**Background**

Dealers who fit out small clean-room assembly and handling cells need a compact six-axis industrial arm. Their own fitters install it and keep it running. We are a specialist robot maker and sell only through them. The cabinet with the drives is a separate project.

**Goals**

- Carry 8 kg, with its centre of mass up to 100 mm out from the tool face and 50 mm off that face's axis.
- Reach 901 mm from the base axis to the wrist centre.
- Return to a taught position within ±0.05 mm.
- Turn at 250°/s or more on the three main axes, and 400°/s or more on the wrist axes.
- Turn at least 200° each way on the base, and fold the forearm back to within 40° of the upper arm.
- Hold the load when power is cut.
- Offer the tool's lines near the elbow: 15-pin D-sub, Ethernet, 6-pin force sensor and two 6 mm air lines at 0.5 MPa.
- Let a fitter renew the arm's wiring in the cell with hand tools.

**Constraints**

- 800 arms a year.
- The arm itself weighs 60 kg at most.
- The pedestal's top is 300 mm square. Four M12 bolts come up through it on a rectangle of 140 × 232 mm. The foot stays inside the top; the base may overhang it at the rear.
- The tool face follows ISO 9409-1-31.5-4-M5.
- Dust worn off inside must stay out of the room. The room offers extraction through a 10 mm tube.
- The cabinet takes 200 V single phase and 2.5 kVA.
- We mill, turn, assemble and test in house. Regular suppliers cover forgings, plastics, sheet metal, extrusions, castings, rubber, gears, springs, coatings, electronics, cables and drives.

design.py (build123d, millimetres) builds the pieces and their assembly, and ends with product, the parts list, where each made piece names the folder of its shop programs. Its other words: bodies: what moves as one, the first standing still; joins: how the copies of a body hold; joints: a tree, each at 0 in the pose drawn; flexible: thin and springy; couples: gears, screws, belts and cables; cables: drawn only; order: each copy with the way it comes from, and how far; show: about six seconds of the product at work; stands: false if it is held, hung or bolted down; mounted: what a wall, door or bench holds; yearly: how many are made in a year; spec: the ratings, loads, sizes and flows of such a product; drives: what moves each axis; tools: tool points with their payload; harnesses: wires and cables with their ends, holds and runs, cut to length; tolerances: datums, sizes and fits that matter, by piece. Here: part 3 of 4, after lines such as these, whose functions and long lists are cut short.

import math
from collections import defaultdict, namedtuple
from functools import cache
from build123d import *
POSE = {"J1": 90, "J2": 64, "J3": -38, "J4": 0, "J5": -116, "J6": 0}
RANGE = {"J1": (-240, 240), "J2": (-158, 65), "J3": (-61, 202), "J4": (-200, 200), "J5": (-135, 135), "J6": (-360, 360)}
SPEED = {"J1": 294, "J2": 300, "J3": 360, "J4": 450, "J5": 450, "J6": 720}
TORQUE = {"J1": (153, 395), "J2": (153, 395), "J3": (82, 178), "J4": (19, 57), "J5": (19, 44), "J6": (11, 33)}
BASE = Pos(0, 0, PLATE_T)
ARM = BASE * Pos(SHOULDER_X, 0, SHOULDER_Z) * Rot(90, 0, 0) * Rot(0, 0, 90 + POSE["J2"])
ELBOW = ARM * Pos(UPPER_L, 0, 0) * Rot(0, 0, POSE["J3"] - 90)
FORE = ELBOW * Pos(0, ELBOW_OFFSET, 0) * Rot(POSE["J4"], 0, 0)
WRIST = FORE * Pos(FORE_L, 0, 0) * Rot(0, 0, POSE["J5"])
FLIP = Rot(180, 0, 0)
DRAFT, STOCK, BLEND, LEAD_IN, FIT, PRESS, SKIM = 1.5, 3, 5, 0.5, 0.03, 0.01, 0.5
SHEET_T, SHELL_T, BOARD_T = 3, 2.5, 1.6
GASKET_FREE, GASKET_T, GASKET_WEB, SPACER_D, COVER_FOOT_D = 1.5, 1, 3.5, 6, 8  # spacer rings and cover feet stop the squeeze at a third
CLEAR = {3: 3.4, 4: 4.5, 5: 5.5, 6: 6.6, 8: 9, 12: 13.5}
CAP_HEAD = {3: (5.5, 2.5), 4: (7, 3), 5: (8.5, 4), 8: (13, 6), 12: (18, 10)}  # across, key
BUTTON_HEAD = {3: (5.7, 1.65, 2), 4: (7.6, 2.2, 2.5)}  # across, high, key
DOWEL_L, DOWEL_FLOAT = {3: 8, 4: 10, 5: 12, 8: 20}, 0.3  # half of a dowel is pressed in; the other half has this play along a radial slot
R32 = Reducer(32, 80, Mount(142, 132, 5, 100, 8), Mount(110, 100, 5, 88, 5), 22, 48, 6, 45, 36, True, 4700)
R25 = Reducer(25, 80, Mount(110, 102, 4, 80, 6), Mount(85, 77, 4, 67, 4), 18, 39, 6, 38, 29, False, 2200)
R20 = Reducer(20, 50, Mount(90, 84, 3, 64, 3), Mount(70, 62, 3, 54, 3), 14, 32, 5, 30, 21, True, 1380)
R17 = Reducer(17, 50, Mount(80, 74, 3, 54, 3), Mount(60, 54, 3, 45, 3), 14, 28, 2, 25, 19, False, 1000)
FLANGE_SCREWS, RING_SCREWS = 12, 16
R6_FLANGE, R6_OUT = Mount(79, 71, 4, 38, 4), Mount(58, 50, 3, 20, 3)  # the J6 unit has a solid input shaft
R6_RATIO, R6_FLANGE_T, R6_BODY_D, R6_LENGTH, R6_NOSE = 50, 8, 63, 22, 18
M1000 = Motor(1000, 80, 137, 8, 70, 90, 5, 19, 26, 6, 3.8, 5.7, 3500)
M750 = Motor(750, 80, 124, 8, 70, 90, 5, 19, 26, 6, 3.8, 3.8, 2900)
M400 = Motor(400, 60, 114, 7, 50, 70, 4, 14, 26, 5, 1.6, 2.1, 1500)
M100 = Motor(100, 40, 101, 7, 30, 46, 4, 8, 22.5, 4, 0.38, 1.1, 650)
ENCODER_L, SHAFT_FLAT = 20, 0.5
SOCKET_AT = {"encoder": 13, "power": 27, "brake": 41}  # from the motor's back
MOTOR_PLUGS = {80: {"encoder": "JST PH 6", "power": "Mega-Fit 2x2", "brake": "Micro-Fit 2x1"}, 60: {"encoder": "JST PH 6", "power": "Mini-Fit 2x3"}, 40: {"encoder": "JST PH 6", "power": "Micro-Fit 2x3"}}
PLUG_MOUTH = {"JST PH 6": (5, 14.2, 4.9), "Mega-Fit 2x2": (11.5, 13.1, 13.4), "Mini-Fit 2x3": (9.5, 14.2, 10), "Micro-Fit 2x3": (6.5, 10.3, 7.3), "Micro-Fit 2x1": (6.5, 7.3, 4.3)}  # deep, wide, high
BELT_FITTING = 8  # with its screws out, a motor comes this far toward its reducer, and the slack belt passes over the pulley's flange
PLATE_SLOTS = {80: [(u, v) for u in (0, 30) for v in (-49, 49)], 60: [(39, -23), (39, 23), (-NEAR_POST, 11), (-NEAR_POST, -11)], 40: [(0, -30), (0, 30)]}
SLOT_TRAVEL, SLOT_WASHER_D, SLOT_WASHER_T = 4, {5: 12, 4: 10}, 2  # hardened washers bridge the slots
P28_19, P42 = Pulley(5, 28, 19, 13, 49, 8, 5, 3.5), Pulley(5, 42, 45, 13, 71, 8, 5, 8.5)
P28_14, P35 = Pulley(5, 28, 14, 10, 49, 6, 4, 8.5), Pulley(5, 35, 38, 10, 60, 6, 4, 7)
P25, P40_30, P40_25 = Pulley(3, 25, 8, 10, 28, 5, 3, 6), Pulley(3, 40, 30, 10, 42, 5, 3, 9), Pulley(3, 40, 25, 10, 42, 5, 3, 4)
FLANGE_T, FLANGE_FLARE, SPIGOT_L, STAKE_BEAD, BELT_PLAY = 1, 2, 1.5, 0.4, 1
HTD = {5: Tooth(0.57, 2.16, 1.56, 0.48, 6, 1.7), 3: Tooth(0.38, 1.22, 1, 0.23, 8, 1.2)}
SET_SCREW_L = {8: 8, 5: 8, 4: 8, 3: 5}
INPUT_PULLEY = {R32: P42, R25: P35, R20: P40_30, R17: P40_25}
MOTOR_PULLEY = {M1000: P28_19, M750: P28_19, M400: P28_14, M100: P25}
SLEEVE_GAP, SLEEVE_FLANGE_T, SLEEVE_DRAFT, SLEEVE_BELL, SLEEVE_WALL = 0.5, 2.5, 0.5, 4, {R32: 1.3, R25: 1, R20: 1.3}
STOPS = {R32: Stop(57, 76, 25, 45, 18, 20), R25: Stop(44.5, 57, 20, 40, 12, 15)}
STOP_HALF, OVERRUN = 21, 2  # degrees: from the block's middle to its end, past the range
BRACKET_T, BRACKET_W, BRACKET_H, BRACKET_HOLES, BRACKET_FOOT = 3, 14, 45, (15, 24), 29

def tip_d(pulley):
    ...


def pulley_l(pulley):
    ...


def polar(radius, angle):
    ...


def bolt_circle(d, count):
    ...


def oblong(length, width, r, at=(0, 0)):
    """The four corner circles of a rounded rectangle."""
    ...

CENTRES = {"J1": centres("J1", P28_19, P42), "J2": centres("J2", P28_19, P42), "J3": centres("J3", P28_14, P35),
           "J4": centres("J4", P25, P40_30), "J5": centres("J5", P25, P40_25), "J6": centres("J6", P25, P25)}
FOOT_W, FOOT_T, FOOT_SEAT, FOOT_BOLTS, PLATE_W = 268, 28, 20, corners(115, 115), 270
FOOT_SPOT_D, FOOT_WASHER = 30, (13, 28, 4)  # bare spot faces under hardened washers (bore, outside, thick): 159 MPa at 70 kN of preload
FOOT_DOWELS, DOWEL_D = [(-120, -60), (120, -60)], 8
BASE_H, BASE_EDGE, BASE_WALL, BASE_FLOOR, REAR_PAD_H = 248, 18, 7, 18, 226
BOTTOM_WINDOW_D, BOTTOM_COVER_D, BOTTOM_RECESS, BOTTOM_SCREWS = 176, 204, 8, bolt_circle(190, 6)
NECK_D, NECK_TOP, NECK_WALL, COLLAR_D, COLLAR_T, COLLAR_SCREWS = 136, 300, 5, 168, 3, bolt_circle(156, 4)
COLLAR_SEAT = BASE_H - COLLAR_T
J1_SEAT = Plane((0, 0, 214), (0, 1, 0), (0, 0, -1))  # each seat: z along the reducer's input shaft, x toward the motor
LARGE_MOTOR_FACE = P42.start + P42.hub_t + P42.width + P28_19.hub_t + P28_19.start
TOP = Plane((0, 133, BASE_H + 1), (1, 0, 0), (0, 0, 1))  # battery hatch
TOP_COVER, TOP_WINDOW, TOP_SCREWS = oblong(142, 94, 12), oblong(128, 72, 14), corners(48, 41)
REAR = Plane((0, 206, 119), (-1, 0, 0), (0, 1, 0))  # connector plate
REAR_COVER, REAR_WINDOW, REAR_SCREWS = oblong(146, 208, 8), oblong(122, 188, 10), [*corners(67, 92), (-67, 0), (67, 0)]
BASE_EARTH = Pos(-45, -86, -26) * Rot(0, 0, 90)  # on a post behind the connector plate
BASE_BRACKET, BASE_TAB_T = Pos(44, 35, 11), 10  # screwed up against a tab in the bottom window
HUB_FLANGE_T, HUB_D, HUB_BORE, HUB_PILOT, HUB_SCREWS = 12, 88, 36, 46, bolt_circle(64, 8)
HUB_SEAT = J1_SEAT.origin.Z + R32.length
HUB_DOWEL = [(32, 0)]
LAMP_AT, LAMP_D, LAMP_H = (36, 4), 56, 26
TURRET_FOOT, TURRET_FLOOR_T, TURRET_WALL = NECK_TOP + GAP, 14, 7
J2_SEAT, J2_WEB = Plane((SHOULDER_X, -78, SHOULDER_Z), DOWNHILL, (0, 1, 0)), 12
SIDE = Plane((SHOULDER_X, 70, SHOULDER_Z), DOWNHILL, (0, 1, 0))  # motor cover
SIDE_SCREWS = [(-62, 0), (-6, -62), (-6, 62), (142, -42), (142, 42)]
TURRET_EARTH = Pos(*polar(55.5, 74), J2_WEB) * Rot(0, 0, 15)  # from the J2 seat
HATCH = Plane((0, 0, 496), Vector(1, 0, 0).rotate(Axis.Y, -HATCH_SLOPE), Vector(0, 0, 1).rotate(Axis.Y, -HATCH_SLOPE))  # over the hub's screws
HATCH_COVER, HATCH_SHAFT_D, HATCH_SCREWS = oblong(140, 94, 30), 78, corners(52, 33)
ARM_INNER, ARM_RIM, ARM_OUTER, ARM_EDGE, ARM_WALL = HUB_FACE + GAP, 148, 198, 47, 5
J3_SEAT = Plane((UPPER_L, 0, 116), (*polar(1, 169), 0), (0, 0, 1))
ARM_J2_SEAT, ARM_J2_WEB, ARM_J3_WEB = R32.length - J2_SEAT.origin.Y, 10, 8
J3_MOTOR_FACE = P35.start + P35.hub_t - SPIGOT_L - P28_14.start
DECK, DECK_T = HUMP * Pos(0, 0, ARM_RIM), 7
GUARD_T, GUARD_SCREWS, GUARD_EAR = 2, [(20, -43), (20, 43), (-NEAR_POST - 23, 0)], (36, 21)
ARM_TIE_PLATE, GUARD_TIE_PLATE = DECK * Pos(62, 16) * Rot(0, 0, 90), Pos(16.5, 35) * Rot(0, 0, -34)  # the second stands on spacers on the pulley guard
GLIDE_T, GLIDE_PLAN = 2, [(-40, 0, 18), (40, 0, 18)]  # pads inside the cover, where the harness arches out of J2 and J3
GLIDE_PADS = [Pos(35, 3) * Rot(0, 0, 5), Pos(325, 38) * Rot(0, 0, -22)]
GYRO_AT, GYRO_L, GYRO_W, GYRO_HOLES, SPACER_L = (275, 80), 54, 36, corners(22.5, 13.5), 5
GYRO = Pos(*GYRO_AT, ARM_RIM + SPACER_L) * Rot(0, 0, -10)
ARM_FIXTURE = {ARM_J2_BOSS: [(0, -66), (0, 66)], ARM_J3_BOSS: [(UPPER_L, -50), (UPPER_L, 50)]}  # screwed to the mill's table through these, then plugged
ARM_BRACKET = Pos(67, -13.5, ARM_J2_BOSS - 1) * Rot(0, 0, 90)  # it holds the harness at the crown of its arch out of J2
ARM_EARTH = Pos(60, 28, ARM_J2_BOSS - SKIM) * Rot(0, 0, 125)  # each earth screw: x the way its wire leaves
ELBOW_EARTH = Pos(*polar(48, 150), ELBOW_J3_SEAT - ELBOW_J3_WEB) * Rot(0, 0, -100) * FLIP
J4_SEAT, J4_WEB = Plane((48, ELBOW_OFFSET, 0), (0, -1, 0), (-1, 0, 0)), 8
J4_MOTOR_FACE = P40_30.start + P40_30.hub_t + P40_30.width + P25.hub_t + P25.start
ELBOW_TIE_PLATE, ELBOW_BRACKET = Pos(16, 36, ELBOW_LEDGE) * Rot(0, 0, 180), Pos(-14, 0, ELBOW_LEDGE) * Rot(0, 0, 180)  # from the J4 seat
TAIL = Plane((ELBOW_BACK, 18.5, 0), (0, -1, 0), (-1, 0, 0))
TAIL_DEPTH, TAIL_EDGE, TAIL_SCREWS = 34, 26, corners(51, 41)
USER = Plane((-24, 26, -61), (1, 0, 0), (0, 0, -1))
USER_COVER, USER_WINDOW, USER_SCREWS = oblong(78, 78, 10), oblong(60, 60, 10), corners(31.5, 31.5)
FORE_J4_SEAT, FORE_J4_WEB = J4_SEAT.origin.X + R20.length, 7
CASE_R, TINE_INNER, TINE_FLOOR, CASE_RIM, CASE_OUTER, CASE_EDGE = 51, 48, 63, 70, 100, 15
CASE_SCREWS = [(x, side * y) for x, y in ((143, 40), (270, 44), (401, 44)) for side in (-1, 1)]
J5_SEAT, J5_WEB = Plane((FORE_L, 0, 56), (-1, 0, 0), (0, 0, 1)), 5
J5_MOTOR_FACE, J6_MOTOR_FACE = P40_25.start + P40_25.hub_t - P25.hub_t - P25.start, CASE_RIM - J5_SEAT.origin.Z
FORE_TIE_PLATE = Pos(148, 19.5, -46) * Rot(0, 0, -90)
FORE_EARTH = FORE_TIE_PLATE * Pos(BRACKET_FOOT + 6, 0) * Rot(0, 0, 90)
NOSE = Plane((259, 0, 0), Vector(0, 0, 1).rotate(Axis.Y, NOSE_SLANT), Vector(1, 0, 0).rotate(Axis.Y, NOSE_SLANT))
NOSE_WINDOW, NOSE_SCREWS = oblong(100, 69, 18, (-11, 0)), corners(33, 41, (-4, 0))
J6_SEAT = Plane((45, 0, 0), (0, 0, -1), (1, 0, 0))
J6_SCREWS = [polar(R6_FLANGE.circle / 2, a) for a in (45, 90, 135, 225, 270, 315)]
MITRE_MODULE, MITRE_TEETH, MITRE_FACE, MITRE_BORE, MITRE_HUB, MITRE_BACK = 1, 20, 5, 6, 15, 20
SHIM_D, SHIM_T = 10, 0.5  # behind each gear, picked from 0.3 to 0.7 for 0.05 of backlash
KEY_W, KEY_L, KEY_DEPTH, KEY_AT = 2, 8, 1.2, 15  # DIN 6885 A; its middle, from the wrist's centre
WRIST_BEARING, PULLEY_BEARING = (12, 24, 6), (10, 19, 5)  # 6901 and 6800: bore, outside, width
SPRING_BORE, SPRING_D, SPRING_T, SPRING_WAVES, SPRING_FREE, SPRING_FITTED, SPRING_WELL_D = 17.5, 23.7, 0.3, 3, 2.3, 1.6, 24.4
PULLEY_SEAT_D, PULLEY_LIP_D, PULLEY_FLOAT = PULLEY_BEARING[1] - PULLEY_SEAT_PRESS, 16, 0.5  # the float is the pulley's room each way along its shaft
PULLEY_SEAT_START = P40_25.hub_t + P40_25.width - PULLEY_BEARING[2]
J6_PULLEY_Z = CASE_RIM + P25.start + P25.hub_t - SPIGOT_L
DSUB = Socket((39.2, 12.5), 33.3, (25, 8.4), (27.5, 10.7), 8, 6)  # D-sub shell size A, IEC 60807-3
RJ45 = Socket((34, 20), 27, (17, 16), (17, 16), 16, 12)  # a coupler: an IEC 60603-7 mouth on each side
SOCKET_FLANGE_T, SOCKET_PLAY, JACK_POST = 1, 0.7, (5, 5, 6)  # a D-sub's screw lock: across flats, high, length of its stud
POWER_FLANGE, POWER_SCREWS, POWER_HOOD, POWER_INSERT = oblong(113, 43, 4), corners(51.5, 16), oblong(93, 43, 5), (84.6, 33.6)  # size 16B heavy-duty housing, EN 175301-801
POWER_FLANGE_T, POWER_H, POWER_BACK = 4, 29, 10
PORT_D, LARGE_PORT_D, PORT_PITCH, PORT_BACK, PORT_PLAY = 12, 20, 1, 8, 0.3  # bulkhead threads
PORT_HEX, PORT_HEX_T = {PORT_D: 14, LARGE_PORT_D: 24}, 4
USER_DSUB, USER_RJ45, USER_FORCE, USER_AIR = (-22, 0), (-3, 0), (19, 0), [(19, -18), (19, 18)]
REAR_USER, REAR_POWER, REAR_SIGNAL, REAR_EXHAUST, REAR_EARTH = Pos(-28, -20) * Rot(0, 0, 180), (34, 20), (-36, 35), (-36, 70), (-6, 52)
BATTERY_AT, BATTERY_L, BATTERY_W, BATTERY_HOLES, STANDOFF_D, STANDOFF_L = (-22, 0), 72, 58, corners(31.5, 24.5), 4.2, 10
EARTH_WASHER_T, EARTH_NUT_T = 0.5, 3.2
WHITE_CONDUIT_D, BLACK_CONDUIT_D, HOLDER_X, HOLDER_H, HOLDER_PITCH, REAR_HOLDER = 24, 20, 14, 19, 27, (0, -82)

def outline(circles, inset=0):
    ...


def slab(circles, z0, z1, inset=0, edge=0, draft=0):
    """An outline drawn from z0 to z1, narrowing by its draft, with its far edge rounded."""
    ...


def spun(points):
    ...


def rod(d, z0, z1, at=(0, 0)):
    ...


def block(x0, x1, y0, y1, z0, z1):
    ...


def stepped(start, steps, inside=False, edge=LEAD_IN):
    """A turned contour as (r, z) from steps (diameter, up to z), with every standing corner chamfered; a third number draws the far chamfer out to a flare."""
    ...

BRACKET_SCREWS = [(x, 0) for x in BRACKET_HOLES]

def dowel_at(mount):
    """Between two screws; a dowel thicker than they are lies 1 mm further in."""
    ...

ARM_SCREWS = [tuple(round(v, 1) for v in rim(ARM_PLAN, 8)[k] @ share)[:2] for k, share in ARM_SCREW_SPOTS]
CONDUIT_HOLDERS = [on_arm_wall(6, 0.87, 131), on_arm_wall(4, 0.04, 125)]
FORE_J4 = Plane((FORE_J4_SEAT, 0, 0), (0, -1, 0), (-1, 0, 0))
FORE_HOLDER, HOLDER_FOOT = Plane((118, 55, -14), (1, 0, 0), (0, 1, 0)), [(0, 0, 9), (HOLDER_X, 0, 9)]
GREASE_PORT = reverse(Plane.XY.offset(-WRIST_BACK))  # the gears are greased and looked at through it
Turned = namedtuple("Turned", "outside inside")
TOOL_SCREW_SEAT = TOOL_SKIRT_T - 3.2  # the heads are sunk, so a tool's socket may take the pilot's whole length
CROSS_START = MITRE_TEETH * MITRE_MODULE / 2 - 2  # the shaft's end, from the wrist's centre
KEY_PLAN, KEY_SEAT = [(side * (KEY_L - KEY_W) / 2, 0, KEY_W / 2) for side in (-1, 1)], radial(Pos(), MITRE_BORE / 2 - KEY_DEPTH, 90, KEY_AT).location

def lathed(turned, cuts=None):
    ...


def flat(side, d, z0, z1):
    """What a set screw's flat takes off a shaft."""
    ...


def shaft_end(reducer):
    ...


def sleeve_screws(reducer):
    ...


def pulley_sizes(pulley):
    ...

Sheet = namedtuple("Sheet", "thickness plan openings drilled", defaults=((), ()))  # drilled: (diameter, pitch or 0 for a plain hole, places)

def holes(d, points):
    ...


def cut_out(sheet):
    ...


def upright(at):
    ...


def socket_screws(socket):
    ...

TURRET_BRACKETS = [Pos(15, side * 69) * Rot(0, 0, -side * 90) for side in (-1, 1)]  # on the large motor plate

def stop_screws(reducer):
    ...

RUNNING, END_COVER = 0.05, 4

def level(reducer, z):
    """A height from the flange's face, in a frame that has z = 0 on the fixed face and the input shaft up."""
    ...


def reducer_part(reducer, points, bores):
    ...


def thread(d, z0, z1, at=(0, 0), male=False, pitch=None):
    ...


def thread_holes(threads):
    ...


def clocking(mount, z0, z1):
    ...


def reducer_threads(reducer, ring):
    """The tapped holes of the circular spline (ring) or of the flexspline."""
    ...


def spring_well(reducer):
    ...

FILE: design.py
def make_flexspline(reducer):
    """The thin cup with its end cover and the outer ring of the crossed roller bearing."""
    cup, race, mid, bore = 1.27 * reducer.size, reducer.ring.d / 2 + RUNNING, (END_COVER + reducer.flange_t) / 2, reducer.shaft / 2 + 1.5 + RUNNING
    pilot, end, lip = (reducer.flange.pilot - FIT) / 2, -reducer.pilot_h, reducer.hollow / 2 + 1
    mouth = [(bore, end)] if reducer.flange_fixed else [(bore, end + 2), (lip, end + 2), (lip, end)]
    if spring_well(reducer):
        floor, lip = end + SPRING_FITTED, SPRING_BORE / 2
        mouth = [(bore, floor + 2), (lip, floor + 2), (lip, floor), (SPRING_WELL_D / 2, floor), (SPRING_WELL_D / 2, end)]
    points = [*mouth, (pilot - LEAD_IN, end), (pilot, end + LEAD_IN), (pilot, 0), (reducer.flange.d / 2, 0), (reducer.flange.d / 2, reducer.flange_t), (race, reducer.flange_t),
              (race, mid + 2), (race + 2, mid), (race, mid - 2), (race, END_COVER), (cup, END_COVER), (cup, reducer.length - 4), (cup - 0.8, reducer.length - 4), (cup - 0.8, END_COVER), (bore, END_COVER)]
    through = [rod(CLEAR[reducer.flange.screw], level(reducer, -1), level(reducer, reducer.flange_t + 1), p) for p in bolt_circle(reducer.flange.circle, FLANGE_SCREWS)]
    slot_depth = reducer.flange_t if reducer in STOPS else DOWEL_L[reducer.flange.dowel] / 2  # blind, unless a stop block's dowel may pass
    return reducer_part(reducer, points, [*through, clocking(reducer.flange, level(reducer, -1), level(reducer, slot_depth + 1)), *thread_holes(reducer_threads(reducer, False))])


def make_circular_spline(reducer):
    """The rigid ring with its end cover and the inner ring of the crossed roller bearing."""
    cup, race, mid, bore = 1.27 * reducer.size + 0.1, reducer.ring.d / 2, (END_COVER + reducer.flange_t) / 2, reducer.shaft / 2 + 1.5 + RUNNING
    pilot, end, lip = (reducer.ring.pilot - FIT) / 2, reducer.length + reducer.pilot_h, reducer.hollow / 2 + 1
    mouth = [(lip, end), (lip, end - 2), (bore, end - 2)] if reducer.flange_fixed else [(bore, end)]
    points = [(cup, END_COVER + 0.5), (race, END_COVER + 0.5), (race, mid - 2), (race + 2, mid), (race, mid + 2), (race, reducer.length), (pilot, reducer.length),
              (pilot, end - LEAD_IN), (pilot - LEAD_IN, end), *mouth, (bore, reducer.length - 3), (cup, reducer.length - 3)]
    slot = clocking(reducer.ring, level(reducer, reducer.length + 1), level(reducer, reducer.length - DOWEL_L[reducer.ring.dowel] / 2 - 1))
    return reducer_part(reducer, points, [slot, *thread_holes(reducer_threads(reducer, True))])


def make_wave_generator(reducer):
    """The hollow input shaft with its cam."""
    hollow, seat, journal, cam, start = (reducer.hollow + FIT) / 2, (reducer.shaft - 0.02) / 2, reducer.shaft / 2 + 1.5, 1.27 * reducer.size - 0.9, INPUT_PULLEY[reducer].start
    if reducer.flange_fixed:
        low = [(hollow, -shaft_end(reducer)), (seat, -shaft_end(reducer)), (seat, -start), (journal, -start)]
        high = [(r, reducer.length + reducer.pilot_h - 2.5) for r in (journal, hollow)]
    else:
        low = [(r, 2.5 + spring_well(reducer) - reducer.pilot_h) for r in (hollow, journal)]
        shoulder, end = reducer.length + start - PULLEY_FLOAT * (reducer == R17), reducer.length + shaft_end(reducer)
        high = [(journal, shoulder), (seat, shoulder), (seat, end), (hollow, end)]
    first, last, collar = END_COVER + RUNNING, reducer.length - 3 - RUNNING, journal + 2
    middle = [(journal, first), (collar, first), (collar, last - 10), (cam, last - 10), (cam, last - 2), (collar, last - 2), (collar, last), (journal, last)]
    return reducer_part(reducer, low + middle + high, [flat(side, reducer.shaft, start + 0.5, shaft_end(reducer)) for side in (0, 90)])


def j6_output_threads():
    return [thread(R6_OUT.screw, R6_LENGTH, R6_LENGTH - 9.5, p) for p in bolt_circle(R6_OUT.circle, 8)]


def make_j6_circular_spline():
    race, pilot, body = R6_OUT.d / 2 + RUNNING, (R6_FLANGE.pilot - FIT) / 2, R6_BODY_D / 2
    with BuildPart() as case:
        with BuildSketch(Plane.XZ):
            Polygon((4 + RUNNING, -R6_NOSE), (pilot - LEAD_IN, -R6_NOSE), (pilot, LEAD_IN - R6_NOSE), (pilot, 0), (R6_FLANGE.d / 2, 0), (R6_FLANGE.d / 2, R6_FLANGE_T), (body, R6_FLANGE_T),
                    (body, R6_LENGTH - 1), (race, R6_LENGTH - 1), (race, 17), (race + 1.2, 15.8), (race, 14.6), (race, 10), (21.7, 10), (21.7, 0.5), (4 + RUNNING, 0.5), align=None)
        revolve(axis=Axis.Z)
        with Locations(*J6_SCREWS):
            Hole(CLEAR[R6_FLANGE.screw] / 2)
        add(clocking(R6_FLANGE, -1, DOWEL_L[R6_FLANGE.dowel] / 2 + 1), mode=Mode.SUBTRACT)
    return case.part


def make_j6_flexspline():
    race, pilot = R6_OUT.d / 2, (R6_OUT.pilot - FIT) / 2
    with BuildPart() as output:
        with BuildSketch(Plane.XZ):
            Polygon((0, 11), (20.8, 11), (20.8, 1), (21.6, 1), (21.6, 11), (race, 11), (race, 14.6), (race + 1.2, 15.8), (race, 17), (race, R6_LENGTH),
                    (pilot, R6_LENGTH), (pilot, R6_LENGTH + 3), (0, R6_LENGTH + 3), align=None)
        revolve(axis=Axis.Z)
        add([*thread_holes(j6_output_threads()), clocking(R6_OUT, R6_LENGTH - 5, R6_LENGTH + 1)], mode=Mode.SUBTRACT)
    return output.part


def make_j6_wave_generator():
    tip, back, seat = CROSS_START - J6_SEAT.origin.X, MITRE_BACK + SHIM_T - J6_SEAT.origin.X, (MITRE_BORE - 0.02) / 2
    with BuildPart() as shaft:
        with BuildSketch(Plane.XZ):
            Polygon((0, tip), (seat, tip), (seat, back), (4, back), (4, 0.5 + RUNNING), (7, 0.5 + RUNNING), (7, 2), (20.7, 2), (20.7, 8), (7, 8), (7, 11 - RUNNING), (0, 11 - RUNNING), align=None)
        revolve(axis=Axis.Z)
        add([J6_GEAR * flat(0, MITRE_BORE, CROSS_START, MITRE_BACK - 1), J6_GEAR * KEY_SEAT * slab(KEY_PLAN, 0, KEY_W)], mode=Mode.SUBTRACT)
    return shaft.part


def rotor_points(motor, play=0):
    drum, shaft = 0.275 * motor.frame + 6 * play, (motor.shaft - 0.02) / 2 + play
    front, back = play - motor.flange_t - 4, -motor.flange_t - 4 - 0.45 * motor.length - play
    return [(0, back), (drum, back), (drum, front), (shaft, front), (shaft, motor.shaft_l), (0, motor.shaft_l)]


def motor_screws(motor):
    return bolt_circle(motor.circle, 4)[:: 2 if motor == M100 else 1]


def motor_socket(motor, use):
    """A socket's mouth; the motor's short leads are left off and their sockets drawn in its case."""
    return motor.frame / 2, 0, SOCKET_AT[use] - motor.length


def make_motor(motor):
    """Stator, brake and encoder in their case; the face is z = 0."""
    waist = motor.circle - CAP_HEAD[motor.screw][0] - 1
    with BuildPart() as case:
        with BuildSketch():
            RectangleRounded(motor.frame, motor.frame, motor.frame / 12)
            with Locations(*motor_screws(motor)):
                Circle(CLEAR[motor.screw] / 2, mode=Mode.SUBTRACT)
        extrude(amount=-motor.flange_t)
        with BuildSketch():
            Circle(motor.pilot / 2)
        extrude(amount=2.5)
        with BuildSketch():
            Rectangle(motor.frame, motor.frame)
            Rectangle(waist, waist, 45, mode=Mode.INTERSECT)
        extrude(amount=ENCODER_L - motor.length)
        add(slab([(0, 0, 0.36 * motor.frame)], ENCODER_L - motor.length, -motor.length, edge=4))
        add(block(0, motor.frame / 2, -9, 9, 8 - motor.length, SOCKET_AT["power"] - motor.length))
        for use, plug in MOTOR_PLUGS[motor.frame].items():
            with Locations(motor_socket(motor, use)):
                Box(*PLUG_MOUTH[plug], align=(Align.MAX, Align.CENTER, Align.CENTER), mode=Mode.SUBTRACT)
        add(spun(rotor_points(motor, RUNNING)), mode=Mode.SUBTRACT)
    return case.part


def make_rotor(motor):
    with BuildPart() as rotor:
        add(spun(rotor_points(motor)))
        add([flat(side, motor.shaft, 4, motor.shaft_l) for side in (0, 90)], mode=Mode.SUBTRACT)
    return rotor.part


def make_belt(joint, small, large):
    """The belt's back, lying on the tips of both pulleys."""
    wheels = [(0, 0, tip_d(large) / 2), (CENTRES[joint], 0, tip_d(small) / 2)]
    return cut_out(Sheet(belt_width(small), outline(wheels, -HTD[small.pitch].back), [outline(wheels, -0.02)]))


def belt_width(pulley):
    return pulley.width - BELT_PLAY

def make_mitre_gear():
    """Straight teeth on a 45 degree cone with its apex at the origin."""
    cone = MITRE_MODULE * MITRE_TEETH / math.sqrt(2)
    toe, base = 1 - MITRE_FACE / cone, cone * math.cos(math.radians(20))

    def on_cone(height, share=1.0):
        return share * (cone + height) / math.sqrt(2), share * (cone - height) / math.sqrt(2)

    def involute(r):
        angle = math.acos(min(1, base / r))
        return math.tan(angle) - angle

    def gap(share):
        flank = [polar(r, math.degrees((math.pi * MITRE_MODULE / 2 + 0.08) / 2 / cone + involute(r) - involute(cone))) for r in (cone + h * MITRE_MODULE for h in (-1.25, 0, 1.15))]
        left, right = ([Vector(on_cone(r - cone, share)[0], side * y * share, on_cone(r - cone, share)[1]) for r, y in flank] for side in (1, -1))
        return Wire([Edge.make_three_point_arc(*left), Edge.make_line(left[2], right[2]), Edge.make_three_point_arc(*right[::-1]), Edge.make_line(right[0], left[0])])

    heel, front = on_cone(-2 * MITRE_MODULE), on_cone(-2 * MITRE_MODULE, toe)
    with BuildPart() as gear:
        with BuildSketch(Plane.XZ):
            Polygon((MITRE_BORE / 2, front[1]), front, on_cone(MITRE_MODULE, toe), on_cone(MITRE_MODULE), heel, (MITRE_HUB / 2, heel[1]), (MITRE_HUB / 2, MITRE_BACK), (MITRE_BORE / 2, MITRE_BACK), align=None)
        revolve(axis=Axis.Z)
        with PolarLocations(0, MITRE_TEETH):
            add(Solid.make_loft([gap(toe - 0.05), gap(1.05)], True), mode=Mode.SUBTRACT)
        add([MITRE_SCREW * rod(3, 0, MITRE_HUB), block(-(KEY_W + FIT) / 2, (KEY_W + FIT) / 2, 0, MITRE_BORE / 2 + 1, 0, MITRE_BACK + 1)], mode=Mode.SUBTRACT)
    return gear.part


MITRE_SCREW = Pos(0, 0, MITRE_BACK - 4) * Rot(0, 90, 0)
J6_GEAR = Pos(0, 0, -J6_SEAT.origin.X) * Rot(0, 0, 180 / MITRE_TEETH)  # from the J6 seat


def make_bearing_ring(size, outer):
    bore, outside, width = size
    race = bore + 0.32 * (outside - bore)
    return make_ring(race + 2 * RUNNING, outside, width) if outer else make_ring(bore, race, width)


def make_wave_spring():
    """Its crests are drawn 0.1 into the faces that they press on."""
    swing, middle = (SPRING_FITTED - SPRING_T) / 2 + 0.1, (SPRING_FITTED - SPRING_T) / 2
    edges = [Edge.make_spline([Vector(*polar(d / 2, a), middle + swing * math.cos(math.radians(SPRING_WAVES * a))) for a in range(0, 360, 15)], periodic=True, parameters=list(range(25)))
             for d in (SPRING_BORE, SPRING_D)]
    with BuildPart() as spring:
        add(Solid.extrude(Face.make_surface_from_curves(*edges), (0, 0, SPRING_T)))
    return spring.part


def make_screw(d, length, button=False):
    across, high, key = BUTTON_HEAD[d] if button else (CAP_HEAD[d][0], d, CAP_HEAD[d][1])
    crown = [(across / 2, 0.15 * high), (0.4 * across, 0.62 * high), (0.22 * across, high)] if button else [(across / 2, 0.9 * high), (0.45 * across, high)]
    with BuildPart() as screw:
        add(spun([(0, -length), (0.4 * d, -length), (d / 2, 0.1 * d - length), (d / 2, 0), (across / 2, 0), *crown, (0, high)]))
        with BuildSketch(Plane.XY.offset(high)):
            RegularPolygon(key / 2, 6, major_radius=False)
        extrude(amount=-0.55 * high, mode=Mode.SUBTRACT)
    return screw.part


def make_set_screw(d):
    with BuildPart() as screw:
        add(spun([(0, -SET_SCREW_L[d]), (0.35 * d, -SET_SCREW_L[d]), (d / 2, 0.15 * d - SET_SCREW_L[d]), (d / 2, 0), (0, 0)]))
        with BuildSketch():
            RegularPolygon(d / 4, 6, major_radius=False)
        extrude(amount=-0.4 * d, mode=Mode.SUBTRACT)
    return screw.part


def make_dowel(d, length=None):
    return lathed(Turned([(d + PRESS, length or DOWEL_L[d])], []))


def make_key():
    return cut_out(Sheet(KEY_W, KEY_PLAN))


def make_ring(bore, outside, length):
    return cut_out(Sheet(length, [(0, 0, outside / 2)], holes(bore, [(0, 0)])))


def make_nut(d, across, high):
    with BuildPart() as nut:
        with BuildSketch():
            RegularPolygon(across / 2, 6, major_radius=False)
            Circle(d / 2, mode=Mode.SUBTRACT)
        extrude(amount=high)
    return nut.part


def make_socket(socket):
    with BuildPart() as case:
        add(cut_out(Sheet(SOCKET_FLANGE_T, oblong(*socket.flange, 2), holes(CLEAR[3], socket_screws(socket)))))
        add([slab(oblong(*socket.body, 1.5), -socket.back, 0), slab(oblong(*socket.nose, 1.5), 0, socket.front)])
        add(slab(oblong(*socket.nose, 2.5), 1, socket.front, 1.5), mode=Mode.SUBTRACT)
        if socket == RJ45:
            add([slab(oblong(*mouth), -socket.back, -2) for mouth in ((11.9, 6.9, 0.3), (6.2, 4, 0.3, (0, 4.5)))], mode=Mode.SUBTRACT)
    return case.part


def make_jack_post():
    across, high, stud = JACK_POST
    with BuildPart() as post:
        add(make_nut(3, across, high))
        add(rod(3, -stud, 1))
    return post.part


def make_power_socket():
    """The die-cast housing, with four pegs for the two levers of the cable's hood."""
    with BuildPart() as case:
        add(cut_out(Sheet(POWER_FLANGE_T, POWER_FLANGE, holes(CLEAR[4], POWER_SCREWS))))
        add(slab(POWER_HOOD, 0, POWER_H))
        with Locations((-30, 0, 18), (30, 0, 18)):
            Cylinder(3, 53, rotation=(90, 0, 0))
        add(slab(oblong(*POWER_INSERT, 2), -1, POWER_H + 1), mode=Mode.SUBTRACT)
    return case.part


def make_power_insert():
    """The frame with its modules, which comes crimped to the harness and latches into the housing from behind."""
    with BuildPart() as insert:
        add(slab(oblong(*POWER_INSERT, 2), -POWER_BACK, POWER_H))
        with GridLocations(14.6, 0, 4, 1):
            add(slab(oblong(12, 28, 1), 12, POWER_H), mode=Mode.SUBTRACT)
    return insert.part


def make_port(d, front, *bores):
    """A bulkhead socket or push-in union, held by a nut behind its plate. bores: (diameter, from, to)."""
    with BuildPart() as port:
        with BuildSketch():
            RegularPolygon(PORT_HEX[d] / 2, 6, major_radius=False)
        extrude(amount=PORT_HEX_T)
        add(rod(d, -PORT_BACK, front))
        add([rod(*bore) for bore in bores], mode=Mode.SUBTRACT)
    return port.part


SIGNAL_NOSE, SIGNAL_THREAD, SIGNAL_PLUG_L = 18, 8, 38


def make_signal_plug():
    """The plug of the cabinet's signal cable, whose ring screws onto the socket's nose."""
    start = SIGNAL_NOSE - SIGNAL_THREAD
    with BuildPart() as plug:
        add(spun([(0, start), *stepped(start, [(24, SIGNAL_NOSE + 5), (19, SIGNAL_PLUG_L - 6), (14, SIGNAL_PLUG_L)]), (0, SIGNAL_PLUG_L)]))
        add(rod(LARGE_PORT_D, start, SIGNAL_NOSE), mode=Mode.SUBTRACT)
    return plug.part


def make_lamp():
    with BuildPart() as lamp:
        add(spun([(0, -PORT_BACK), (PORT_D / 2, -PORT_BACK), (PORT_D / 2, 0), (LAMP_D / 2, 0), (LAMP_D / 2, LAMP_H, 9), (0, LAMP_H)]))
    return lamp.part


HOLDER_EYES = {WHITE_CONDUIT_D: (HOLDER_X, HOLDER_PITCH / 2, HOLDER_H), BLACK_CONDUIT_D: (HOLDER_X, -HOLDER_PITCH / 2, HOLDER_H)}
HOLDER_FOOT_T = 8.5


def make_conduit_holder():
    with BuildPart() as holder:
        add(cut_out(Sheet(HOLDER_FOOT_T, HOLDER_FOOT, holes(CLEAR[5], [(0, 0)]))))
        for wall, length, mode in ((3.5, 12, Mode.ADD), (0.2, 60, Mode.SUBTRACT)):
            for d, eye in HOLDER_EYES.items():
                with Locations(eye):
                    Cylinder(d / 2 + wall, length, rotation=(0, 90, 0), mode=mode)
    return holder.part


CLAMP_W, CLAMP_T, CLAMP_BORE_R = 20, 2, BLACK_CONDUIT_D / 2 + 0.2
CLAMP_EYE = (0, -22, CLAMP_BORE_R + CLAMP_T)


def make_conduit_clamp():
    with BuildPart() as clamp:
        with BuildSketch(Plane.YZ):
            with Locations((CLAMP_EYE[1], 0)):
                Rectangle(CLAMP_W / 2 - CLAMP_EYE[1], CLAMP_T, align=Align.MIN)
            with Locations(CLAMP_EYE[1:]):
                Circle(CLAMP_BORE_R + CLAMP_T)
                Circle(CLAMP_BORE_R, mode=Mode.SUBTRACT)
        extrude(amount=CLAMP_W / 2, both=True)
        Hole(CLEAR[8] / 2)
    return clamp.part


# ================================================================ fitting, in the order of assembly
PLACES, BODIES, JOINS, ORDER = defaultdict(list), defaultdict(list), [], []
JOINTS, COUPLES, DRIVES, MOTORS, EARTHS = [], [], [], {}, {}


def point(place, *p):
    return [round(v, 3) for v in (place * Pos(*p)).position]


def way(place, *v):
    return [round(b - a, 6) for a, b in zip(place.position, (place * Pos(*(v or (0, 0, 1)))).position)]


def copy(piece, body, place):
    PLACES[piece].append(place)
    BODIES[body].append(f"{piece}-{len(PLACES[piece])}")
    return BODIES[body][-1]


def put(piece, body, place, at=((0, 0),), side=1, travel=250):
    """A step: copies at these points of a place, coming down its z (side -1: up)."""
    return {"put": [copy(piece, body, place * Pos(*p)) for p in at], "from": way(place, 0, 0, side), "travel": travel}


def bench(name, steps, place, side=1, travel=250, path=None):
    """Two steps: a group is built aside, and then goes in as one."""
    move = {"path": [way(place, *v) for v in path]} if path else {"from": way(place, 0, 0, side), "travel": travel}
    return [{"group": name, "steps": steps}, {"put": ["@" + name], **move}]


def up(place, z):
    return place * Pos(0, 0, z)


def joined(step, to, how):
    JOINS.extend([name, to, how] for name in step["put"])
    return step


def fit_dowel(d, into, body, face, at, length=None):
    """It is pressed into a face by half its length, or if it has a length of its own by its diameter."""
    return joined(put(f"Dowel {d}x{length or DOWEL_L[d]}", body, up(face, -d if length else -DOWEL_L[d] / 2), at), f"{into}-1", "press")


def fit_clock(mount, into, body, face, length=None):
    return fit_dowel(mount.dowel, into, body, face, dowel_at(mount), length)


def pulley_name(pulley):
    return f"Pulley {pulley.pitch}M {pulley.teeth} teeth bore {pulley.bore}"


def set_screw(d, body, place, bore):
    return put(f"Set screw M{d}x{SET_SCREW_L[d]}", body, up(place, bore / 2 - SHAFT_FLAT + SET_SCREW_L[d]), travel=80)


def fit_pulley(pulley, body, place, hub_first=True):
    """It gets its flange on the bench, J5's also its bearing, and then goes onto its shaft."""
    place = place if hub_first else up(place, pulley_l(pulley)) * Rot(0, 0, 90) * FLIP
    wheel = put(pulley_name(pulley), body, place)
    flange = put(f"Belt flange {pulley.pitch}M {pulley.teeth} teeth", body, up(place, pulley.hub_t + pulley.width), travel=30)
    screws = [set_screw(pulley.screw, body, place * plane.location, pulley.bore) for plane, _ in pulley_sizes(pulley)[1].values()]
    bearing = [fit_bearing("Bearing 6800", up(place, PULLEY_SEAT_START), body, -1)] if pulley == P40_25 else []
    return [*bench(f"{body} pulley", [wheel, joined(flange, wheel["put"][0], "stake"), *bearing], place, 1 if hub_first else -1), *screws]


def hinge(name, on, moves, place):
    span = {"range": [end - POSE[name] for end in RANGE[name]]} if name in RANGE else {}
    JOINTS.append({"name": name, "type": "hinge", "on": on, "moves": moves, "at": point(place, 0, 0, 0), "axis": way(place), **span})


def fit_reducer(joint, reducer, seat, output, parent, child, casting):
    """The unit gets its pulley and sleeve (J5's goes in bare), and is screwed down by its flange. output is the seat as the driven link carries it."""
    size, fast = f"Size {reducer.size}", f"{joint} input"
    (flange_body, flange), (ring_body, ring) = ((parent, seat), (child, output))[:: 1 if reducer.flange_fixed else -1]
    unit = [copy(f"{size} flexspline", flange_body, flange), copy(f"{size} circular spline", ring_body, ring), copy(f"{size} wave generator", fast, seat)]
    steps = [{"put": unit}]
    if reducer != R17:
        steps += fit_pulley(INPUT_PULLEY[reducer], fast, up(seat, INPUT_PULLEY[reducer].start))
        sleeve = up(output, -reducer.length - reducer.pilot_h - SLEEVE_FLANGE_T)
        steps += [put(f"Cable sleeve {reducer.size}", child, sleeve, side=-1), put("Button screw M3x8", child, sleeve * FLIP, sleeve_screws(reducer))]
    axis = seat * FLIP if reducer.flange_fixed else seat
    hinge(joint, parent, child, axis)
    hinge(fast, parent, fast, axis)
    COUPLES.append({"follows": fast, "drive": joint, "ratio": reducer.ratio + 1 if reducer.flange_fixed else -reducer.ratio, "between": [unit[2], unit[reducer.flange_fixed]], "unit": True})
    heads = up(flange * FLIP, reducer.flange_t) if reducer.flange_fixed else up(flange, reducer.flange_t - reducer.length)
    screw, bolts = {5: "M5x30", 4: "M4x25", 3: "M3x20"}[reducer.flange.screw], bolt_circle(reducer.flange.circle, FLANGE_SCREWS)
    stop = STOPS[reducer] if joint in ("J2", "J3") else None
    steps = [fit_clock(reducer.flange, casting, flange_body, up(heads, -reducer.flange_t), stop and stop.dowel_l), *bench(f"{joint} reducer", steps, heads)]
    if stop:
        pads = [side * Rot(0, 0, STOP_HALF + stop.pad_angle / 2) for side in (up(heads, stop.height) * FLIP, up(heads, stop.height - stop.pad_t))]
        padded = [put(f"{joint} stop block", flange_body, heads), *[joined(put(f"{joint} stop pad", flange_body, pad, travel=30), f"{joint} stop block-1", "glue") for pad in pads]]
        sunk, bolts = up(heads, 2 * reducer.flange.screw), bolts[1:-1]
        steps += [*bench(f"{joint} stop", padded, heads), put("Cap screw " + {5: "M5x40", 4: "M4x35"}[reducer.flange.screw], flange_body, sunk, stop_screws(reducer))]
    return [*steps, put(f"Cap screw {screw}", flange_body, heads, bolts)]


def fit_motor(joint, motor, body, seat, face, driven, sockets, facing=False, plate_turn=0, from_shaft=True, path=None):
    """The motor gets its pulley and plate and goes onto its ledges; a jig draws it back against the belt while its screws are tightened.

    facing: its shaft points at the reducer's. from_shaft: the plate's screws, and the belt, go in from the pulley's side.
    """
    small, fast, hub_first = MOTOR_PULLEY[motor], f"{joint} rotor", motor != M400
    place = seat * Pos(CENTRES[joint], 0, face) * (FLIP if facing else Pos())
    plate, case = place * Rot(0, 0, plate_turn), place * Rot(0, 0, sockets)
    screw = "Cap screw " + {5: "M5x16", 4: "M4x12"}[motor.screw]
    wheel = f"{pulley_name(driven)}-{2 if joint == 'J6' else len(PLACES[pulley_name(driven)])}"
    unit = [copy(f"Motor {motor.watts} W", body, case), copy(f"Rotor {motor.watts} W", fast, place)]
    steps = [{"put": unit}, *fit_pulley(small, fast, up(place, small.start), hub_first), put(f"Motor plate {motor.frame}", body, plate), put(screw, body, up(case * FLIP, motor.flange_t), [(x, -y) for x, y in motor_screws(motor)])]
    heads = up(plate, motor.plate_t) if from_shaft else plate * FLIP
    middle = face + (-1 if facing else 1) * (small.start + (small.hub_t if hub_first else SPIGOT_L) + small.width / 2)
    belt = copy(f"{joint} belt", body, up(seat, middle - belt_width(small) / 2))
    hinge(fast, body, fast, place)
    # The J6 belt also sees J5's turn, which the controller takes out; its couple names the cross shaft alone
    COUPLES.append({"follows": fast, "drive": "cross shaft" if joint == "J6" else f"{joint} input", "between": [f"{pulley_name(small)}-{len(PLACES[pulley_name(small)])}", wheel], "belt": belt})
    DRIVES.append({"joint": joint, "by": unit, "rated": TORQUE[joint][0], "peak": TORQUE[joint][1], "speed": SPEED[joint], "brake": True, **({"with": "J5"} if joint == "J6" else {})})
    MOTORS[joint] = motor, unit[0], case
    drive = bench(f"{joint} motor", steps, heads, path=path)
    if from_shaft:  # with the motor pushed toward the reducer (J3's is lifted off its ledges and leans), the slack loop is hooked over one pulley and dropped over the other
        drive = [*drive, {"put": [belt], "in_place": "threaded"}]
    else:  # the casting shuts the pulley's free end: the belt is laid in first, and the pulley comes down into its slack loop and is drawn back
        drive = [{"put": [belt], "from": way(seat), "travel": 250}, *drive]
    return [*drive, put(f"Slot washer M{motor.screw}", body, heads, PLATE_SLOTS[motor.frame]), put(f"Cap screw M{motor.screw}x{4 * motor.screw}", body, up(heads, SLOT_WASHER_T), PLATE_SLOTS[motor.frame])]


def fit_bracket(piece, body, place, path=None, screw="M3x8"):
    step = put(piece, body, place)
    step = {"put": step["put"], "path": [way(place, *v) for v in path]} if path else step
    return [step, put(f"Button screw {screw}", body, up(place, BRACKET_T), BRACKET_SCREWS)]


def fit_socket(piece, socket, screw, body, place):
    return [put(piece, body, place), put(screw, body, up(place, SOCKET_FLANGE_T), socket_screws(socket))]


def fit_port(piece, d, body, place, at):
    return [put(piece, body, place, at), put(f"Panel nut M{d}", body, up(place, -SHEET_T) * FLIP, [(x, -y) for x, y in at])]


def fit_user_panel(body, place):
    return [*fit_socket("D-sub socket", DSUB, "Jack post", body, place * upright(USER_DSUB)), *fit_socket("RJ45 coupler", RJ45, "Button screw M3x6", body, place * upright(USER_RJ45)),
            *fit_port("Force sensor coupler", PORT_D, body, place, [USER_FORCE]), *fit_port("Air fitting", PORT_D, body, place, USER_AIR)]


STEEL_COVERS = ("Bottom cover", "Battery hatch", "Turret hatch", "Connector plate", "User plate")  # masked bare round each screw, which earths them through its spacer ring


def fit_cover(piece, gasket, body, place, screws, carries=(), travel=90):
    cover = [put(piece, body, up(place, GASKET_T), travel=travel)]
    cover = bench(piece.lower(), [*cover, *carries], place, travel=travel) if carries else cover
    spacers = [put("Spacer ring", body, place, screws, travel=travel)] if piece in STEEL_COVERS else []
    return [put(f"{gasket} gasket", body, place, travel=travel), *spacers, *cover, put("Button screw M4x10", body, up(place, GASKET_T + SHEET_T), screws, travel=travel)]


def fit_holder(body, place):
    return [put("Conduit holder", body, place, travel=60), put("Cap screw M5x16", body, up(place, HOLDER_FOOT_T), travel=60)]


def fit_earth(name, body, place, screw="Earth screw"):
    steps = [put("Earth lock washer", body, place), put(screw, body, up(place, EARTH_WASHER_T))]
    EARTHS[name] = steps[1]["put"][0], up(place, EARTH_WASHER_T)
    return steps


def fit_bearing(name, place, outer_body, side):
    return {"put": [copy(f"{name} inner ring", "cross shaft", place), copy(f"{name} outer ring", outer_body, place)], "from": way(place, 0, 0, side), "travel": 60}


def fit_mitre_gear(body, place):
    return [put("Gear shim", body, up(place, MITRE_BACK), side=-1, travel=40), put("Key 2x2x8", body, place * KEY_SEAT, travel=40),
            put("Mitre gear", body, place, side=-1, travel=40), set_screw(3, body, place * MITRE_SCREW, MITRE_BORE)]


J1_AT, J2_AT, J3_AT, J4_AT, J5_AT, J6_AT = (link * seat.location for link, seat in zip((BASE, BASE, ARM, ELBOW, FORE, WRIST), (J1_SEAT, J2_SEAT, J3_SEAT, J4_SEAT, J5_SEAT, J6_SEAT)))
BOTTOM = up(BASE, BOTTOM_RECESS) * FLIP
REAR_FACE, TOP_FACE, USER_FACE = (up(link * plane.location, GASKET_T + SHEET_T) for link, plane in ((BASE, REAR), (BASE, TOP), (ELBOW, USER)))
BATTERY = up(TOP_FACE * Pos(*BATTERY_AT) * FLIP, STANDOFF_L)
POWER_AT, SIGNAL_AT = REAR_FACE * upright(REAR_POWER), REAR_FACE * Pos(*REAR_SIGNAL)

# base and J1: the robot is built on a stand that grips the foot and leaves the bottom window open
ORDER += [put("Base", "base", BASE), put("Cable bracket", "base", BASE * BASE_BRACKET, side=-1), put("Button screw M3x8", "base", BASE * BASE_BRACKET * FLIP, BRACKET_SCREWS)]
ORDER += fit_reducer("J1", R32, J1_AT, J1_AT * Rot(0, 0, 90), "base", "turret", "Base")
ORDER += fit_motor("J1", M1000, "base", J1_AT, LARGE_MOTOR_FACE, P42, -90, facing=True, path=[(0, 0, 3.5), (200, 0, 0)])
ORDER += bench("hub", [
    put("J1 hub", "turret", up(BASE, HUB_SEAT)), fit_clock(R32.ring, "J1 hub", "turret", up(BASE, HUB_SEAT) * FLIP), fit_dowel(DOWEL_D, "J1 hub", "turret", up(BASE, TURRET_FOOT), HUB_DOWEL),
], BASE)
ORDER += [put("Cap screw M5x20", "turret", up(BASE, HUB_SEAT + HUB_FLANGE_T), bolt_circle(R32.ring.circle, RING_SCREWS))]
ORDER += [put("Neck collar", "base", up(BASE, COLLAR_SEAT)), put("Button screw M4x10", "base", up(BASE, BASE_H), COLLAR_SCREWS)]

# turret and J2
ORDER += [put("Turret", "turret", BASE), put("Cap screw M8x25", "turret", up(BASE, TURRET_FOOT + TURRET_FLOOR_T), HUB_SCREWS, travel=300)]
ORDER += fit_cover("Turret hatch", "Hatch", "turret", BASE * HATCH.location, HATCH_SCREWS)
ORDER += fit_reducer("J2", R32, J2_AT, up(ARM, -J2_SEAT.origin.Y) * FLIP, "turret", "upper arm", "Turret")
ORDER += fit_motor("J2", M750, "turret", J2_AT, LARGE_MOTOR_FACE, P42, 180, facing=True, plate_turn=180, from_shaft=False, path=[(BELT_FITTING, 0, 0), (0, 0, 16), (-BELT_FITTING, 0, 0), (0, 0, 250)])
ORDER += fit_bracket("Tall cable bracket", "turret", PLACES["Motor plate 80"][1] * TURRET_BRACKETS[1] * FLIP, [(0, 0, 8), (0, -45, 0), (43, 0, 0), (0, 0, 200)], "M3x6")

# upper arm
ORDER += bench("upper arm", [
    put("Upper arm", "upper arm", ARM), *[put("Set screw M8x8", "upper arm", up(ARM, top), at) for top, at in ARM_FIXTURE.items()],
    fit_clock(R32.ring, "Upper arm", "upper arm", up(ARM, ARM_J2_SEAT) * FLIP), fit_clock(R25.ring, "Upper arm", "upper arm", J3_AT * FLIP),
], ARM)
ORDER += [put("Cap screw M5x20", "upper arm", up(ARM, ARM_J2_SEAT + ARM_J2_WEB), bolt_circle(R32.ring.circle, RING_SCREWS))]
ORDER += [put("Board spacer", "upper arm", up(ARM * GYRO, -SPACER_L), GYRO_HOLES), put("Gyro board", "upper arm", ARM * GYRO), put("Cap screw M3x12", "upper arm", up(ARM * GYRO, BOARD_T), GYRO_HOLES)]

# elbow with J3 and J4
ORDER += bench("elbow", [
    put("Elbow housing", "elbow", ELBOW),
    *fit_reducer("J3", R25, J3_AT, up(ELBOW, J3_SEAT.origin.Z), "upper arm", "elbow", "Elbow housing"),
    *fit_reducer("J4", R20, J4_AT, up(FORE * FORE_J4.location, R20.length), "elbow", "forearm", "Elbow housing"),
    *fit_motor("J4", M100, "elbow", J4_AT, J4_MOTOR_FACE, P40_30, -90, facing=True, from_shaft=False, path=[(-6, 0, 0), (0, 0, 250)]),
    *fit_bracket("Tie plate", "elbow", J4_AT * ELBOW_TIE_PLATE),
    *fit_bracket("Cable bracket", "elbow", J4_AT * ELBOW_BRACKET),
], ELBOW, -1)
ORDER += [put("Cap screw M4x16", "upper arm", up(J3_AT, ARM_J3_WEB), bolt_circle(R25.ring.circle, RING_SCREWS))]
ORDER += fit_motor("J3", M400, "upper arm", J3_AT, J3_MOTOR_FACE, P35, 0)
ORDER += [put("Pulley guard", "upper arm", ARM * DECK), put("Button screw M3x8", "upper arm", up(ARM * DECK, GUARD_T), GUARD_SCREWS), *fit_bracket("Tie plate", "upper arm", ARM * ARM_TIE_PLATE)]

# forearm
ORDER += bench("forearm", [
    put("Forearm", "forearm", FORE), *fit_bracket("Tie plate", "forearm", FORE * FORE_TIE_PLATE, [(0, 0, 40), (10, 0, 0), (0, 0, 150)]),
    fit_clock(R20.ring, "Forearm", "forearm", FORE * FORE_J4.location), fit_clock(R17.ring, "Forearm", "forearm", J5_AT * FLIP),
], J4_AT, -1)
ORDER += [put("Cap screw M3x12", "forearm", up(FORE * FORE_J4.location * FLIP, FORE_J4_WEB), bolt_circle(R20.ring.circle, RING_SCREWS), travel=400)]

# the harness's last holds, and its earths
GUARD_TIE = up(ARM * DECK * GUARD_TIE_PLATE, GUARD_T)
ORDER += fit_bracket("Cable bracket", "upper arm", ARM * ARM_BRACKET)
ORDER += [put("Board spacer", "upper arm", GUARD_TIE, BRACKET_SCREWS), *fit_bracket("Tie plate", "upper arm", up(GUARD_TIE, SPACER_L), screw="M3x10")]
for body, place in (("base", BASE * REAR.location * BASE_EARTH), ("turret", J2_AT * TURRET_EARTH), ("upper arm", ARM * ARM_EARTH), ("elbow", ELBOW * ELBOW_EARTH), ("forearm", FORE * FORE_EARTH)):
    ORDER += fit_earth(body, body, place)  # each goes in through its ring terminal as the harness is laid

# wrist with J5 and J6. Both rings of the 6800 turn under the belt's standing pull, so both are tight and it has C5 clearance.
# Its outer ring is pressed into the J5 pulley on the bench, over a flat anvil. Once the J5 reducer is screwed down, a tube presses the inner ring to the cross shaft's
# shoulder, while an anvil through the grease port backs that shaft; the pulley slides onto the hollow shaft with it, and is locked where it comes to lie.
# The backlash is then read at the cross shaft's pulley with the output held, and set by the J6 reducer's shim; last, the gear room is filled with grease.
J6_UNIT = [copy("J6 circular spline", "wrist", J6_AT), copy("J6 flexspline", "flange", J6_AT), copy("J6 wave generator", "J6 input", J6_AT)]
TOOL, CLAMP_AT = up(J6_AT, R6_LENGTH), WRIST * Rot(0, 0, 35) * GREASE_PORT.location
ORDER += bench("wrist", [
    put("Wrist housing", "wrist", WRIST),
    *bench("cross shaft", [put("Cross shaft", "cross shaft", up(WRIST, CROSS_START)), fit_bearing("Bearing 6901", up(WRIST, MITRE_BACK), "wrist", -1), *fit_mitre_gear("cross shaft", WRIST)], WRIST),
    put("Wave spring", "wrist", up(WRIST, MITRE_BACK + WRIST_BEARING[2])),
    *fit_reducer("J5", R17, J5_AT, up(WRIST, J5_SEAT.origin.Z), "forearm", "wrist", "Wrist housing"),
    *fit_pulley(P40_25, "J5 input", up(J5_AT, P40_25.start)),
    *fit_pulley(P25, "cross shaft", up(WRIST, J6_PULLEY_Z), False),
    fit_clock(R6_FLANGE, "Wrist housing", "wrist", J6_AT),
    *bench("J6 reducer", [{"put": J6_UNIT}, *fit_mitre_gear("J6 input", J6_AT * J6_GEAR)], J6_AT),
    put("Cap screw M4x16", "wrist", up(J6_AT, R6_FLANGE_T), J6_SCREWS),
    *bench("tool flange", [put("Tool flange", "flange", TOOL), fit_clock(R6_OUT, "Tool flange", "flange", TOOL * FLIP)], TOOL),
    put("Cap screw M3x12", "flange", up(TOOL, TOOL_SCREW_SEAT), bolt_circle(R6_OUT.circle, 8)),
    put("Conduit clamp", "wrist", CLAMP_AT), put("Cap screw M8x12", "wrist", up(CLAMP_AT, CLAMP_T)),  # the screw also plugs the grease port
], WRIST, -1)
ORDER += [put("Cap screw M3x12", "forearm", up(J5_AT, J5_WEB), bolt_circle(R17.ring.circle, RING_SCREWS))]
JOINS += [["Bearing 6901 inner ring-1", "Cross shaft-1", "press"], ["Bearing 6800 inner ring-1", "Cross shaft-1", "press"], ["Bearing 6800 outer ring-1", f"{pulley_name(P40_25)}-1", "press"]]
hinge("J6", "wrist", "flange", J6_AT)
hinge("J6 input", "wrist", "J6 input", J6_AT)
hinge("cross shaft", "wrist", "cross shaft", up(WRIST, MITRE_BACK))
COUPLES += [{"follows": "J6 input", "drive": "J6", "ratio": -R6_RATIO, "between": [J6_UNIT[2], J6_UNIT[1]], "unit": True},
            {"follows": "cross shaft", "drive": "J6 input", "ratio": -1, "between": ["Mitre gear-1", "Mitre gear-2"]}]
ORDER += fit_motor("J5", M100, "forearm", J5_AT, J5_MOTOR_FACE, P40_25, -90)
ORDER += fit_motor("J6", M100, "forearm", J5_AT, J6_MOTOR_FACE, P25, -90)

# covers
BATTERY_UNIT = [
    joined(put("Standoff", "base", up(BATTERY, -STANDOFF_L), BATTERY_HOLES, -1), "Battery hatch-1", "press"),  # self-clinching
    put("Battery board", "base", BATTERY), put("Button screw M3x8", "base", up(BATTERY, BOARD_T), BATTERY_HOLES), *fit_port("Motor-on lamp", PORT_D, "base", TOP_FACE, [LAMP_AT]),
]
REAR_SOCKETS = [
    *fit_user_panel("base", REAR_FACE * REAR_USER),
    {"put": [copy(f"Power {part}", "base", POWER_AT) for part in ("socket", "insert")], "from": way(POWER_AT), "travel": 60}, put("Button screw M4x10", "base", up(POWER_AT, POWER_FLANGE_T), POWER_SCREWS),
    *fit_port("Signal socket", LARGE_PORT_D, "base", REAR_FACE, [REAR_SIGNAL]), *fit_port("Exhaust fitting", LARGE_PORT_D, "base", REAR_FACE, [REAR_EXHAUST]),
    *fit_earth("plate", "base", up(REAR_FACE * upright(REAR_EARTH), -SHEET_T) * FLIP, "Earth stud"),
    *[put("Earth nut", "base", up(REAR_FACE, z), [REAR_EARTH]) for z in (0, EARTH_NUT_T)],  # the installer's second earth goes under the outer nut
    *fit_holder("base", REAR_FACE * Pos(*REAR_HOLDER)), put("Thin nut M5", "base", up(REAR_FACE * Pos(*REAR_HOLDER), -SHEET_T) * FLIP),
]
ORDER += fit_cover("Connector plate", "Connector", "base", BASE * REAR.location, REAR_SCREWS, REAR_SOCKETS)
ORDER += fit_cover("User plate", "User", "elbow", ELBOW * USER.location, USER_SCREWS, fit_user_panel("elbow", USER_FACE))

ORDER += fit_cover("Battery hatch", "Battery", "base", BASE * TOP.location, TOP_SCREWS, BATTERY_UNIT)
ORDER += fit_cover("Turret cover", "Turret", "turret", BASE * SIDE.location, SIDE_SCREWS)
ORDER += fit_cover("Upper arm cover", "Upper arm", "upper arm", up(ARM, ARM_RIM), ARM_SCREWS, [
    joined(put("Glide pad", "upper arm", up(ARM * pad, ARM_OUTER - SHELL_T - GLIDE_T), side=-1), "Upper arm cover-1", "glue") for pad in GLIDE_PADS])
ORDER += fit_cover("Elbow cover", "Elbow", "elbow", ELBOW * TAIL.location, TAIL_SCREWS)
ORDER += fit_cover("Forearm cover", "Forearm", "forearm", up(FORE, CASE_RIM), CASE_SCREWS)
ORDER += fit_cover("Forearm nose cover", "Nose", "forearm", FORE * NOSE.location, NOSE_SCREWS, travel=40)
ORDER += fit_cover("Bottom cover", "Bottom", "base", BOTTOM, BOTTOM_SCREWS)
for body, holder in (*(("upper arm", ARM * h.location) for h in CONDUIT_HOLDERS), ("forearm", FORE * FORE_HOLDER.location)):
    ORDER += fit_holder(body, holder)

# last, the finished robot and its mounting plate come together
ORDER += bench("mounting plate", [put("Mounting plate", "base", Pos()), fit_dowel(DOWEL_D, "Mounting plate", "base", BASE, FOOT_DOWELS)], BASE, -1)
ORDER += [put("Washer M12", "base", up(BASE, FOOT_SEAT), FOOT_BOLTS), put("Cap screw M12x45", "base", up(BASE, FOOT_SEAT + FOOT_WASHER[2]), FOOT_BOLTS, travel=300), put("Signal plug", "base", SIGNAL_AT, travel=60)]

# ================================================================ wiring
# Rails, all from the controller's cabinet, whose two-channel stop circuit cuts the drives and so lets the brakes close:
#   200 V three-phase from six drives, by the power socket: J1 5.7 A, J2 3.8 A, J3 2.1 A, J4 to J6 1.1 A each; peaks 3.5 times that
#     Contacts at the power socket and at the motor: J1 40 and 20 A, J2 16 and 20 A, J3 16 and 9 A, J4 to J6 16 and 5 A
#   24 V from six brake outputs, by a module of their own in the power socket: 0.4 A each
#   5 V, 0.5 A, by the signal socket: fused on the battery board, for six encoders and the gyro board
#   3.6 V from the battery board's cell: keeps the encoders counting
#   24 V, 20 mA, by the signal socket and the battery board: the motor-on lamp
# The cabinet holds the mains fuses and the drives' and brake outputs' overcurrent trips.
# The wiring parts at two plug stations, under the upper arm's cover and the elbow's; each section is finished and tested on the bench.
# A new J1, J3 or J4 belt passes over the unplugged end of a section; for J2's, one end is drawn back through one sleeve.
# Each encoder's own capacitor keeps its count for half an hour while it is unplugged.
# The wires are greased, and tied with each joint in the middle of its range, so that they twist by half the travel each way.
# They lie loose through J2 and J3, so that each bends and rolls by itself, and fill under half of any sleeve. Only single wires pass J4, whose run is short.
# Each encoder has an RS-485 pair of its own to its drive, and both of them end it; so has the gyro board, at 1 Mbit/s.
# Each screen's drain wire has a pin of its own: the encoders' are earthed by the battery board's screw, the user lines' by the D-sub shells.
FEEDBACK = {"J3": ["J1", "J2", "J3"], "J4": ["J4", "J5", "J6", "GYRO"]}  # by socket of the battery board
FEEDBACK_COLOURS = ["red", "black", "blue", "violet", "orange", "green"]
MOTOR_WIRES = [("U", "red"), ("V", "white"), ("W", "black"), ("PE", "green-yellow")]
BRAKE_WIRES = [("BRAKE+", "yellow"), ("BRAKE-", "blue")]
MOTOR_GAUGE = {M1000: 16, M750: 16, M400: 22, M100: 24}
STATIONS = {"arm": ["J4", "J5", "J6"], "tail": ["J5", "J6"]}  # the motors whose wires pass each
USER_NETS = [f"USER{pin}" for pin in range(1, 16)] + ["SCREEN"] * 2
USER_COLOURS = ["green", "white", "brown", "yellow", "grey", "pink", "blue", "red", "black"]
ROBOT_CABLE, EARTH_WIRE = "PTFE torsion robot cable 600 V", "AWG18 PTFE flex green-yellow"


def feedback_nets(unit):
    return ["+5V", "GND", f"{unit}_SD+", f"{unit}_SD-", "VBAT", "SCREEN"]


SIGNAL_NETS = ["+5V_IN", "GND", *(net for units in FEEDBACK.values() for unit in units for net in feedback_nets(unit)[2:4]), "LAMP+", "LAMP-", "SCREEN"]


def motor_wires(joint):
    """Net, contact at the power socket, contact at the motor, wire and amps."""
    motor, k = MOTORS[joint][0], list(POSE).index(joint)
    brake, first = ("brake", 0) if "brake" in MOTOR_PLUGS[motor.frame] else ("power", len(MOTOR_WIRES))
    return [*(("PE" if net == "PE" else f"{joint} {net}", 4 * k + pin, f"power.{pin}", f"AWG{MOTOR_GAUGE[motor]} PTFE flex 600 V {colour}", motor.amps * (net != "PE")) for pin, (net, colour) in enumerate(MOTOR_WIRES, 1)),
            *((f"{joint} {net}", 24 + 2 * k + pin, f"{brake}.{first + pin}", f"AWG24 PTFE flex 600 V {colour}", 0.4) for pin, (net, colour) in enumerate(BRAKE_WIRES, 1))]


def motor_leads(joint, start, end):
    """A motor's six wires between two of the base, the plug stations and the motor."""
    def contact(at, k, socket_pin, motor_pin):
        return f"{at} power.{6 * STATIONS[at].index(joint) + k}" if at in STATIONS else f"power.{socket_pin}" if at == "base" else f"{joint} {motor_pin}"

    return [[net, contact(start, k, *pins), contact(end, k, *pins), wire, amps] for k, (net, *pins, wire, amps) in enumerate(motor_wires(joint), 1)]


def earth_wire(start, end):
    """Between two earth screws, or one and the last used pin of a station's power plug."""
    return ["PE", *(f"{at} power.{6 * len(STATIONS[at]) + 1}" if at in STATIONS else f"{at} earth.1" for at in (start, end)), EARTH_WIRE]
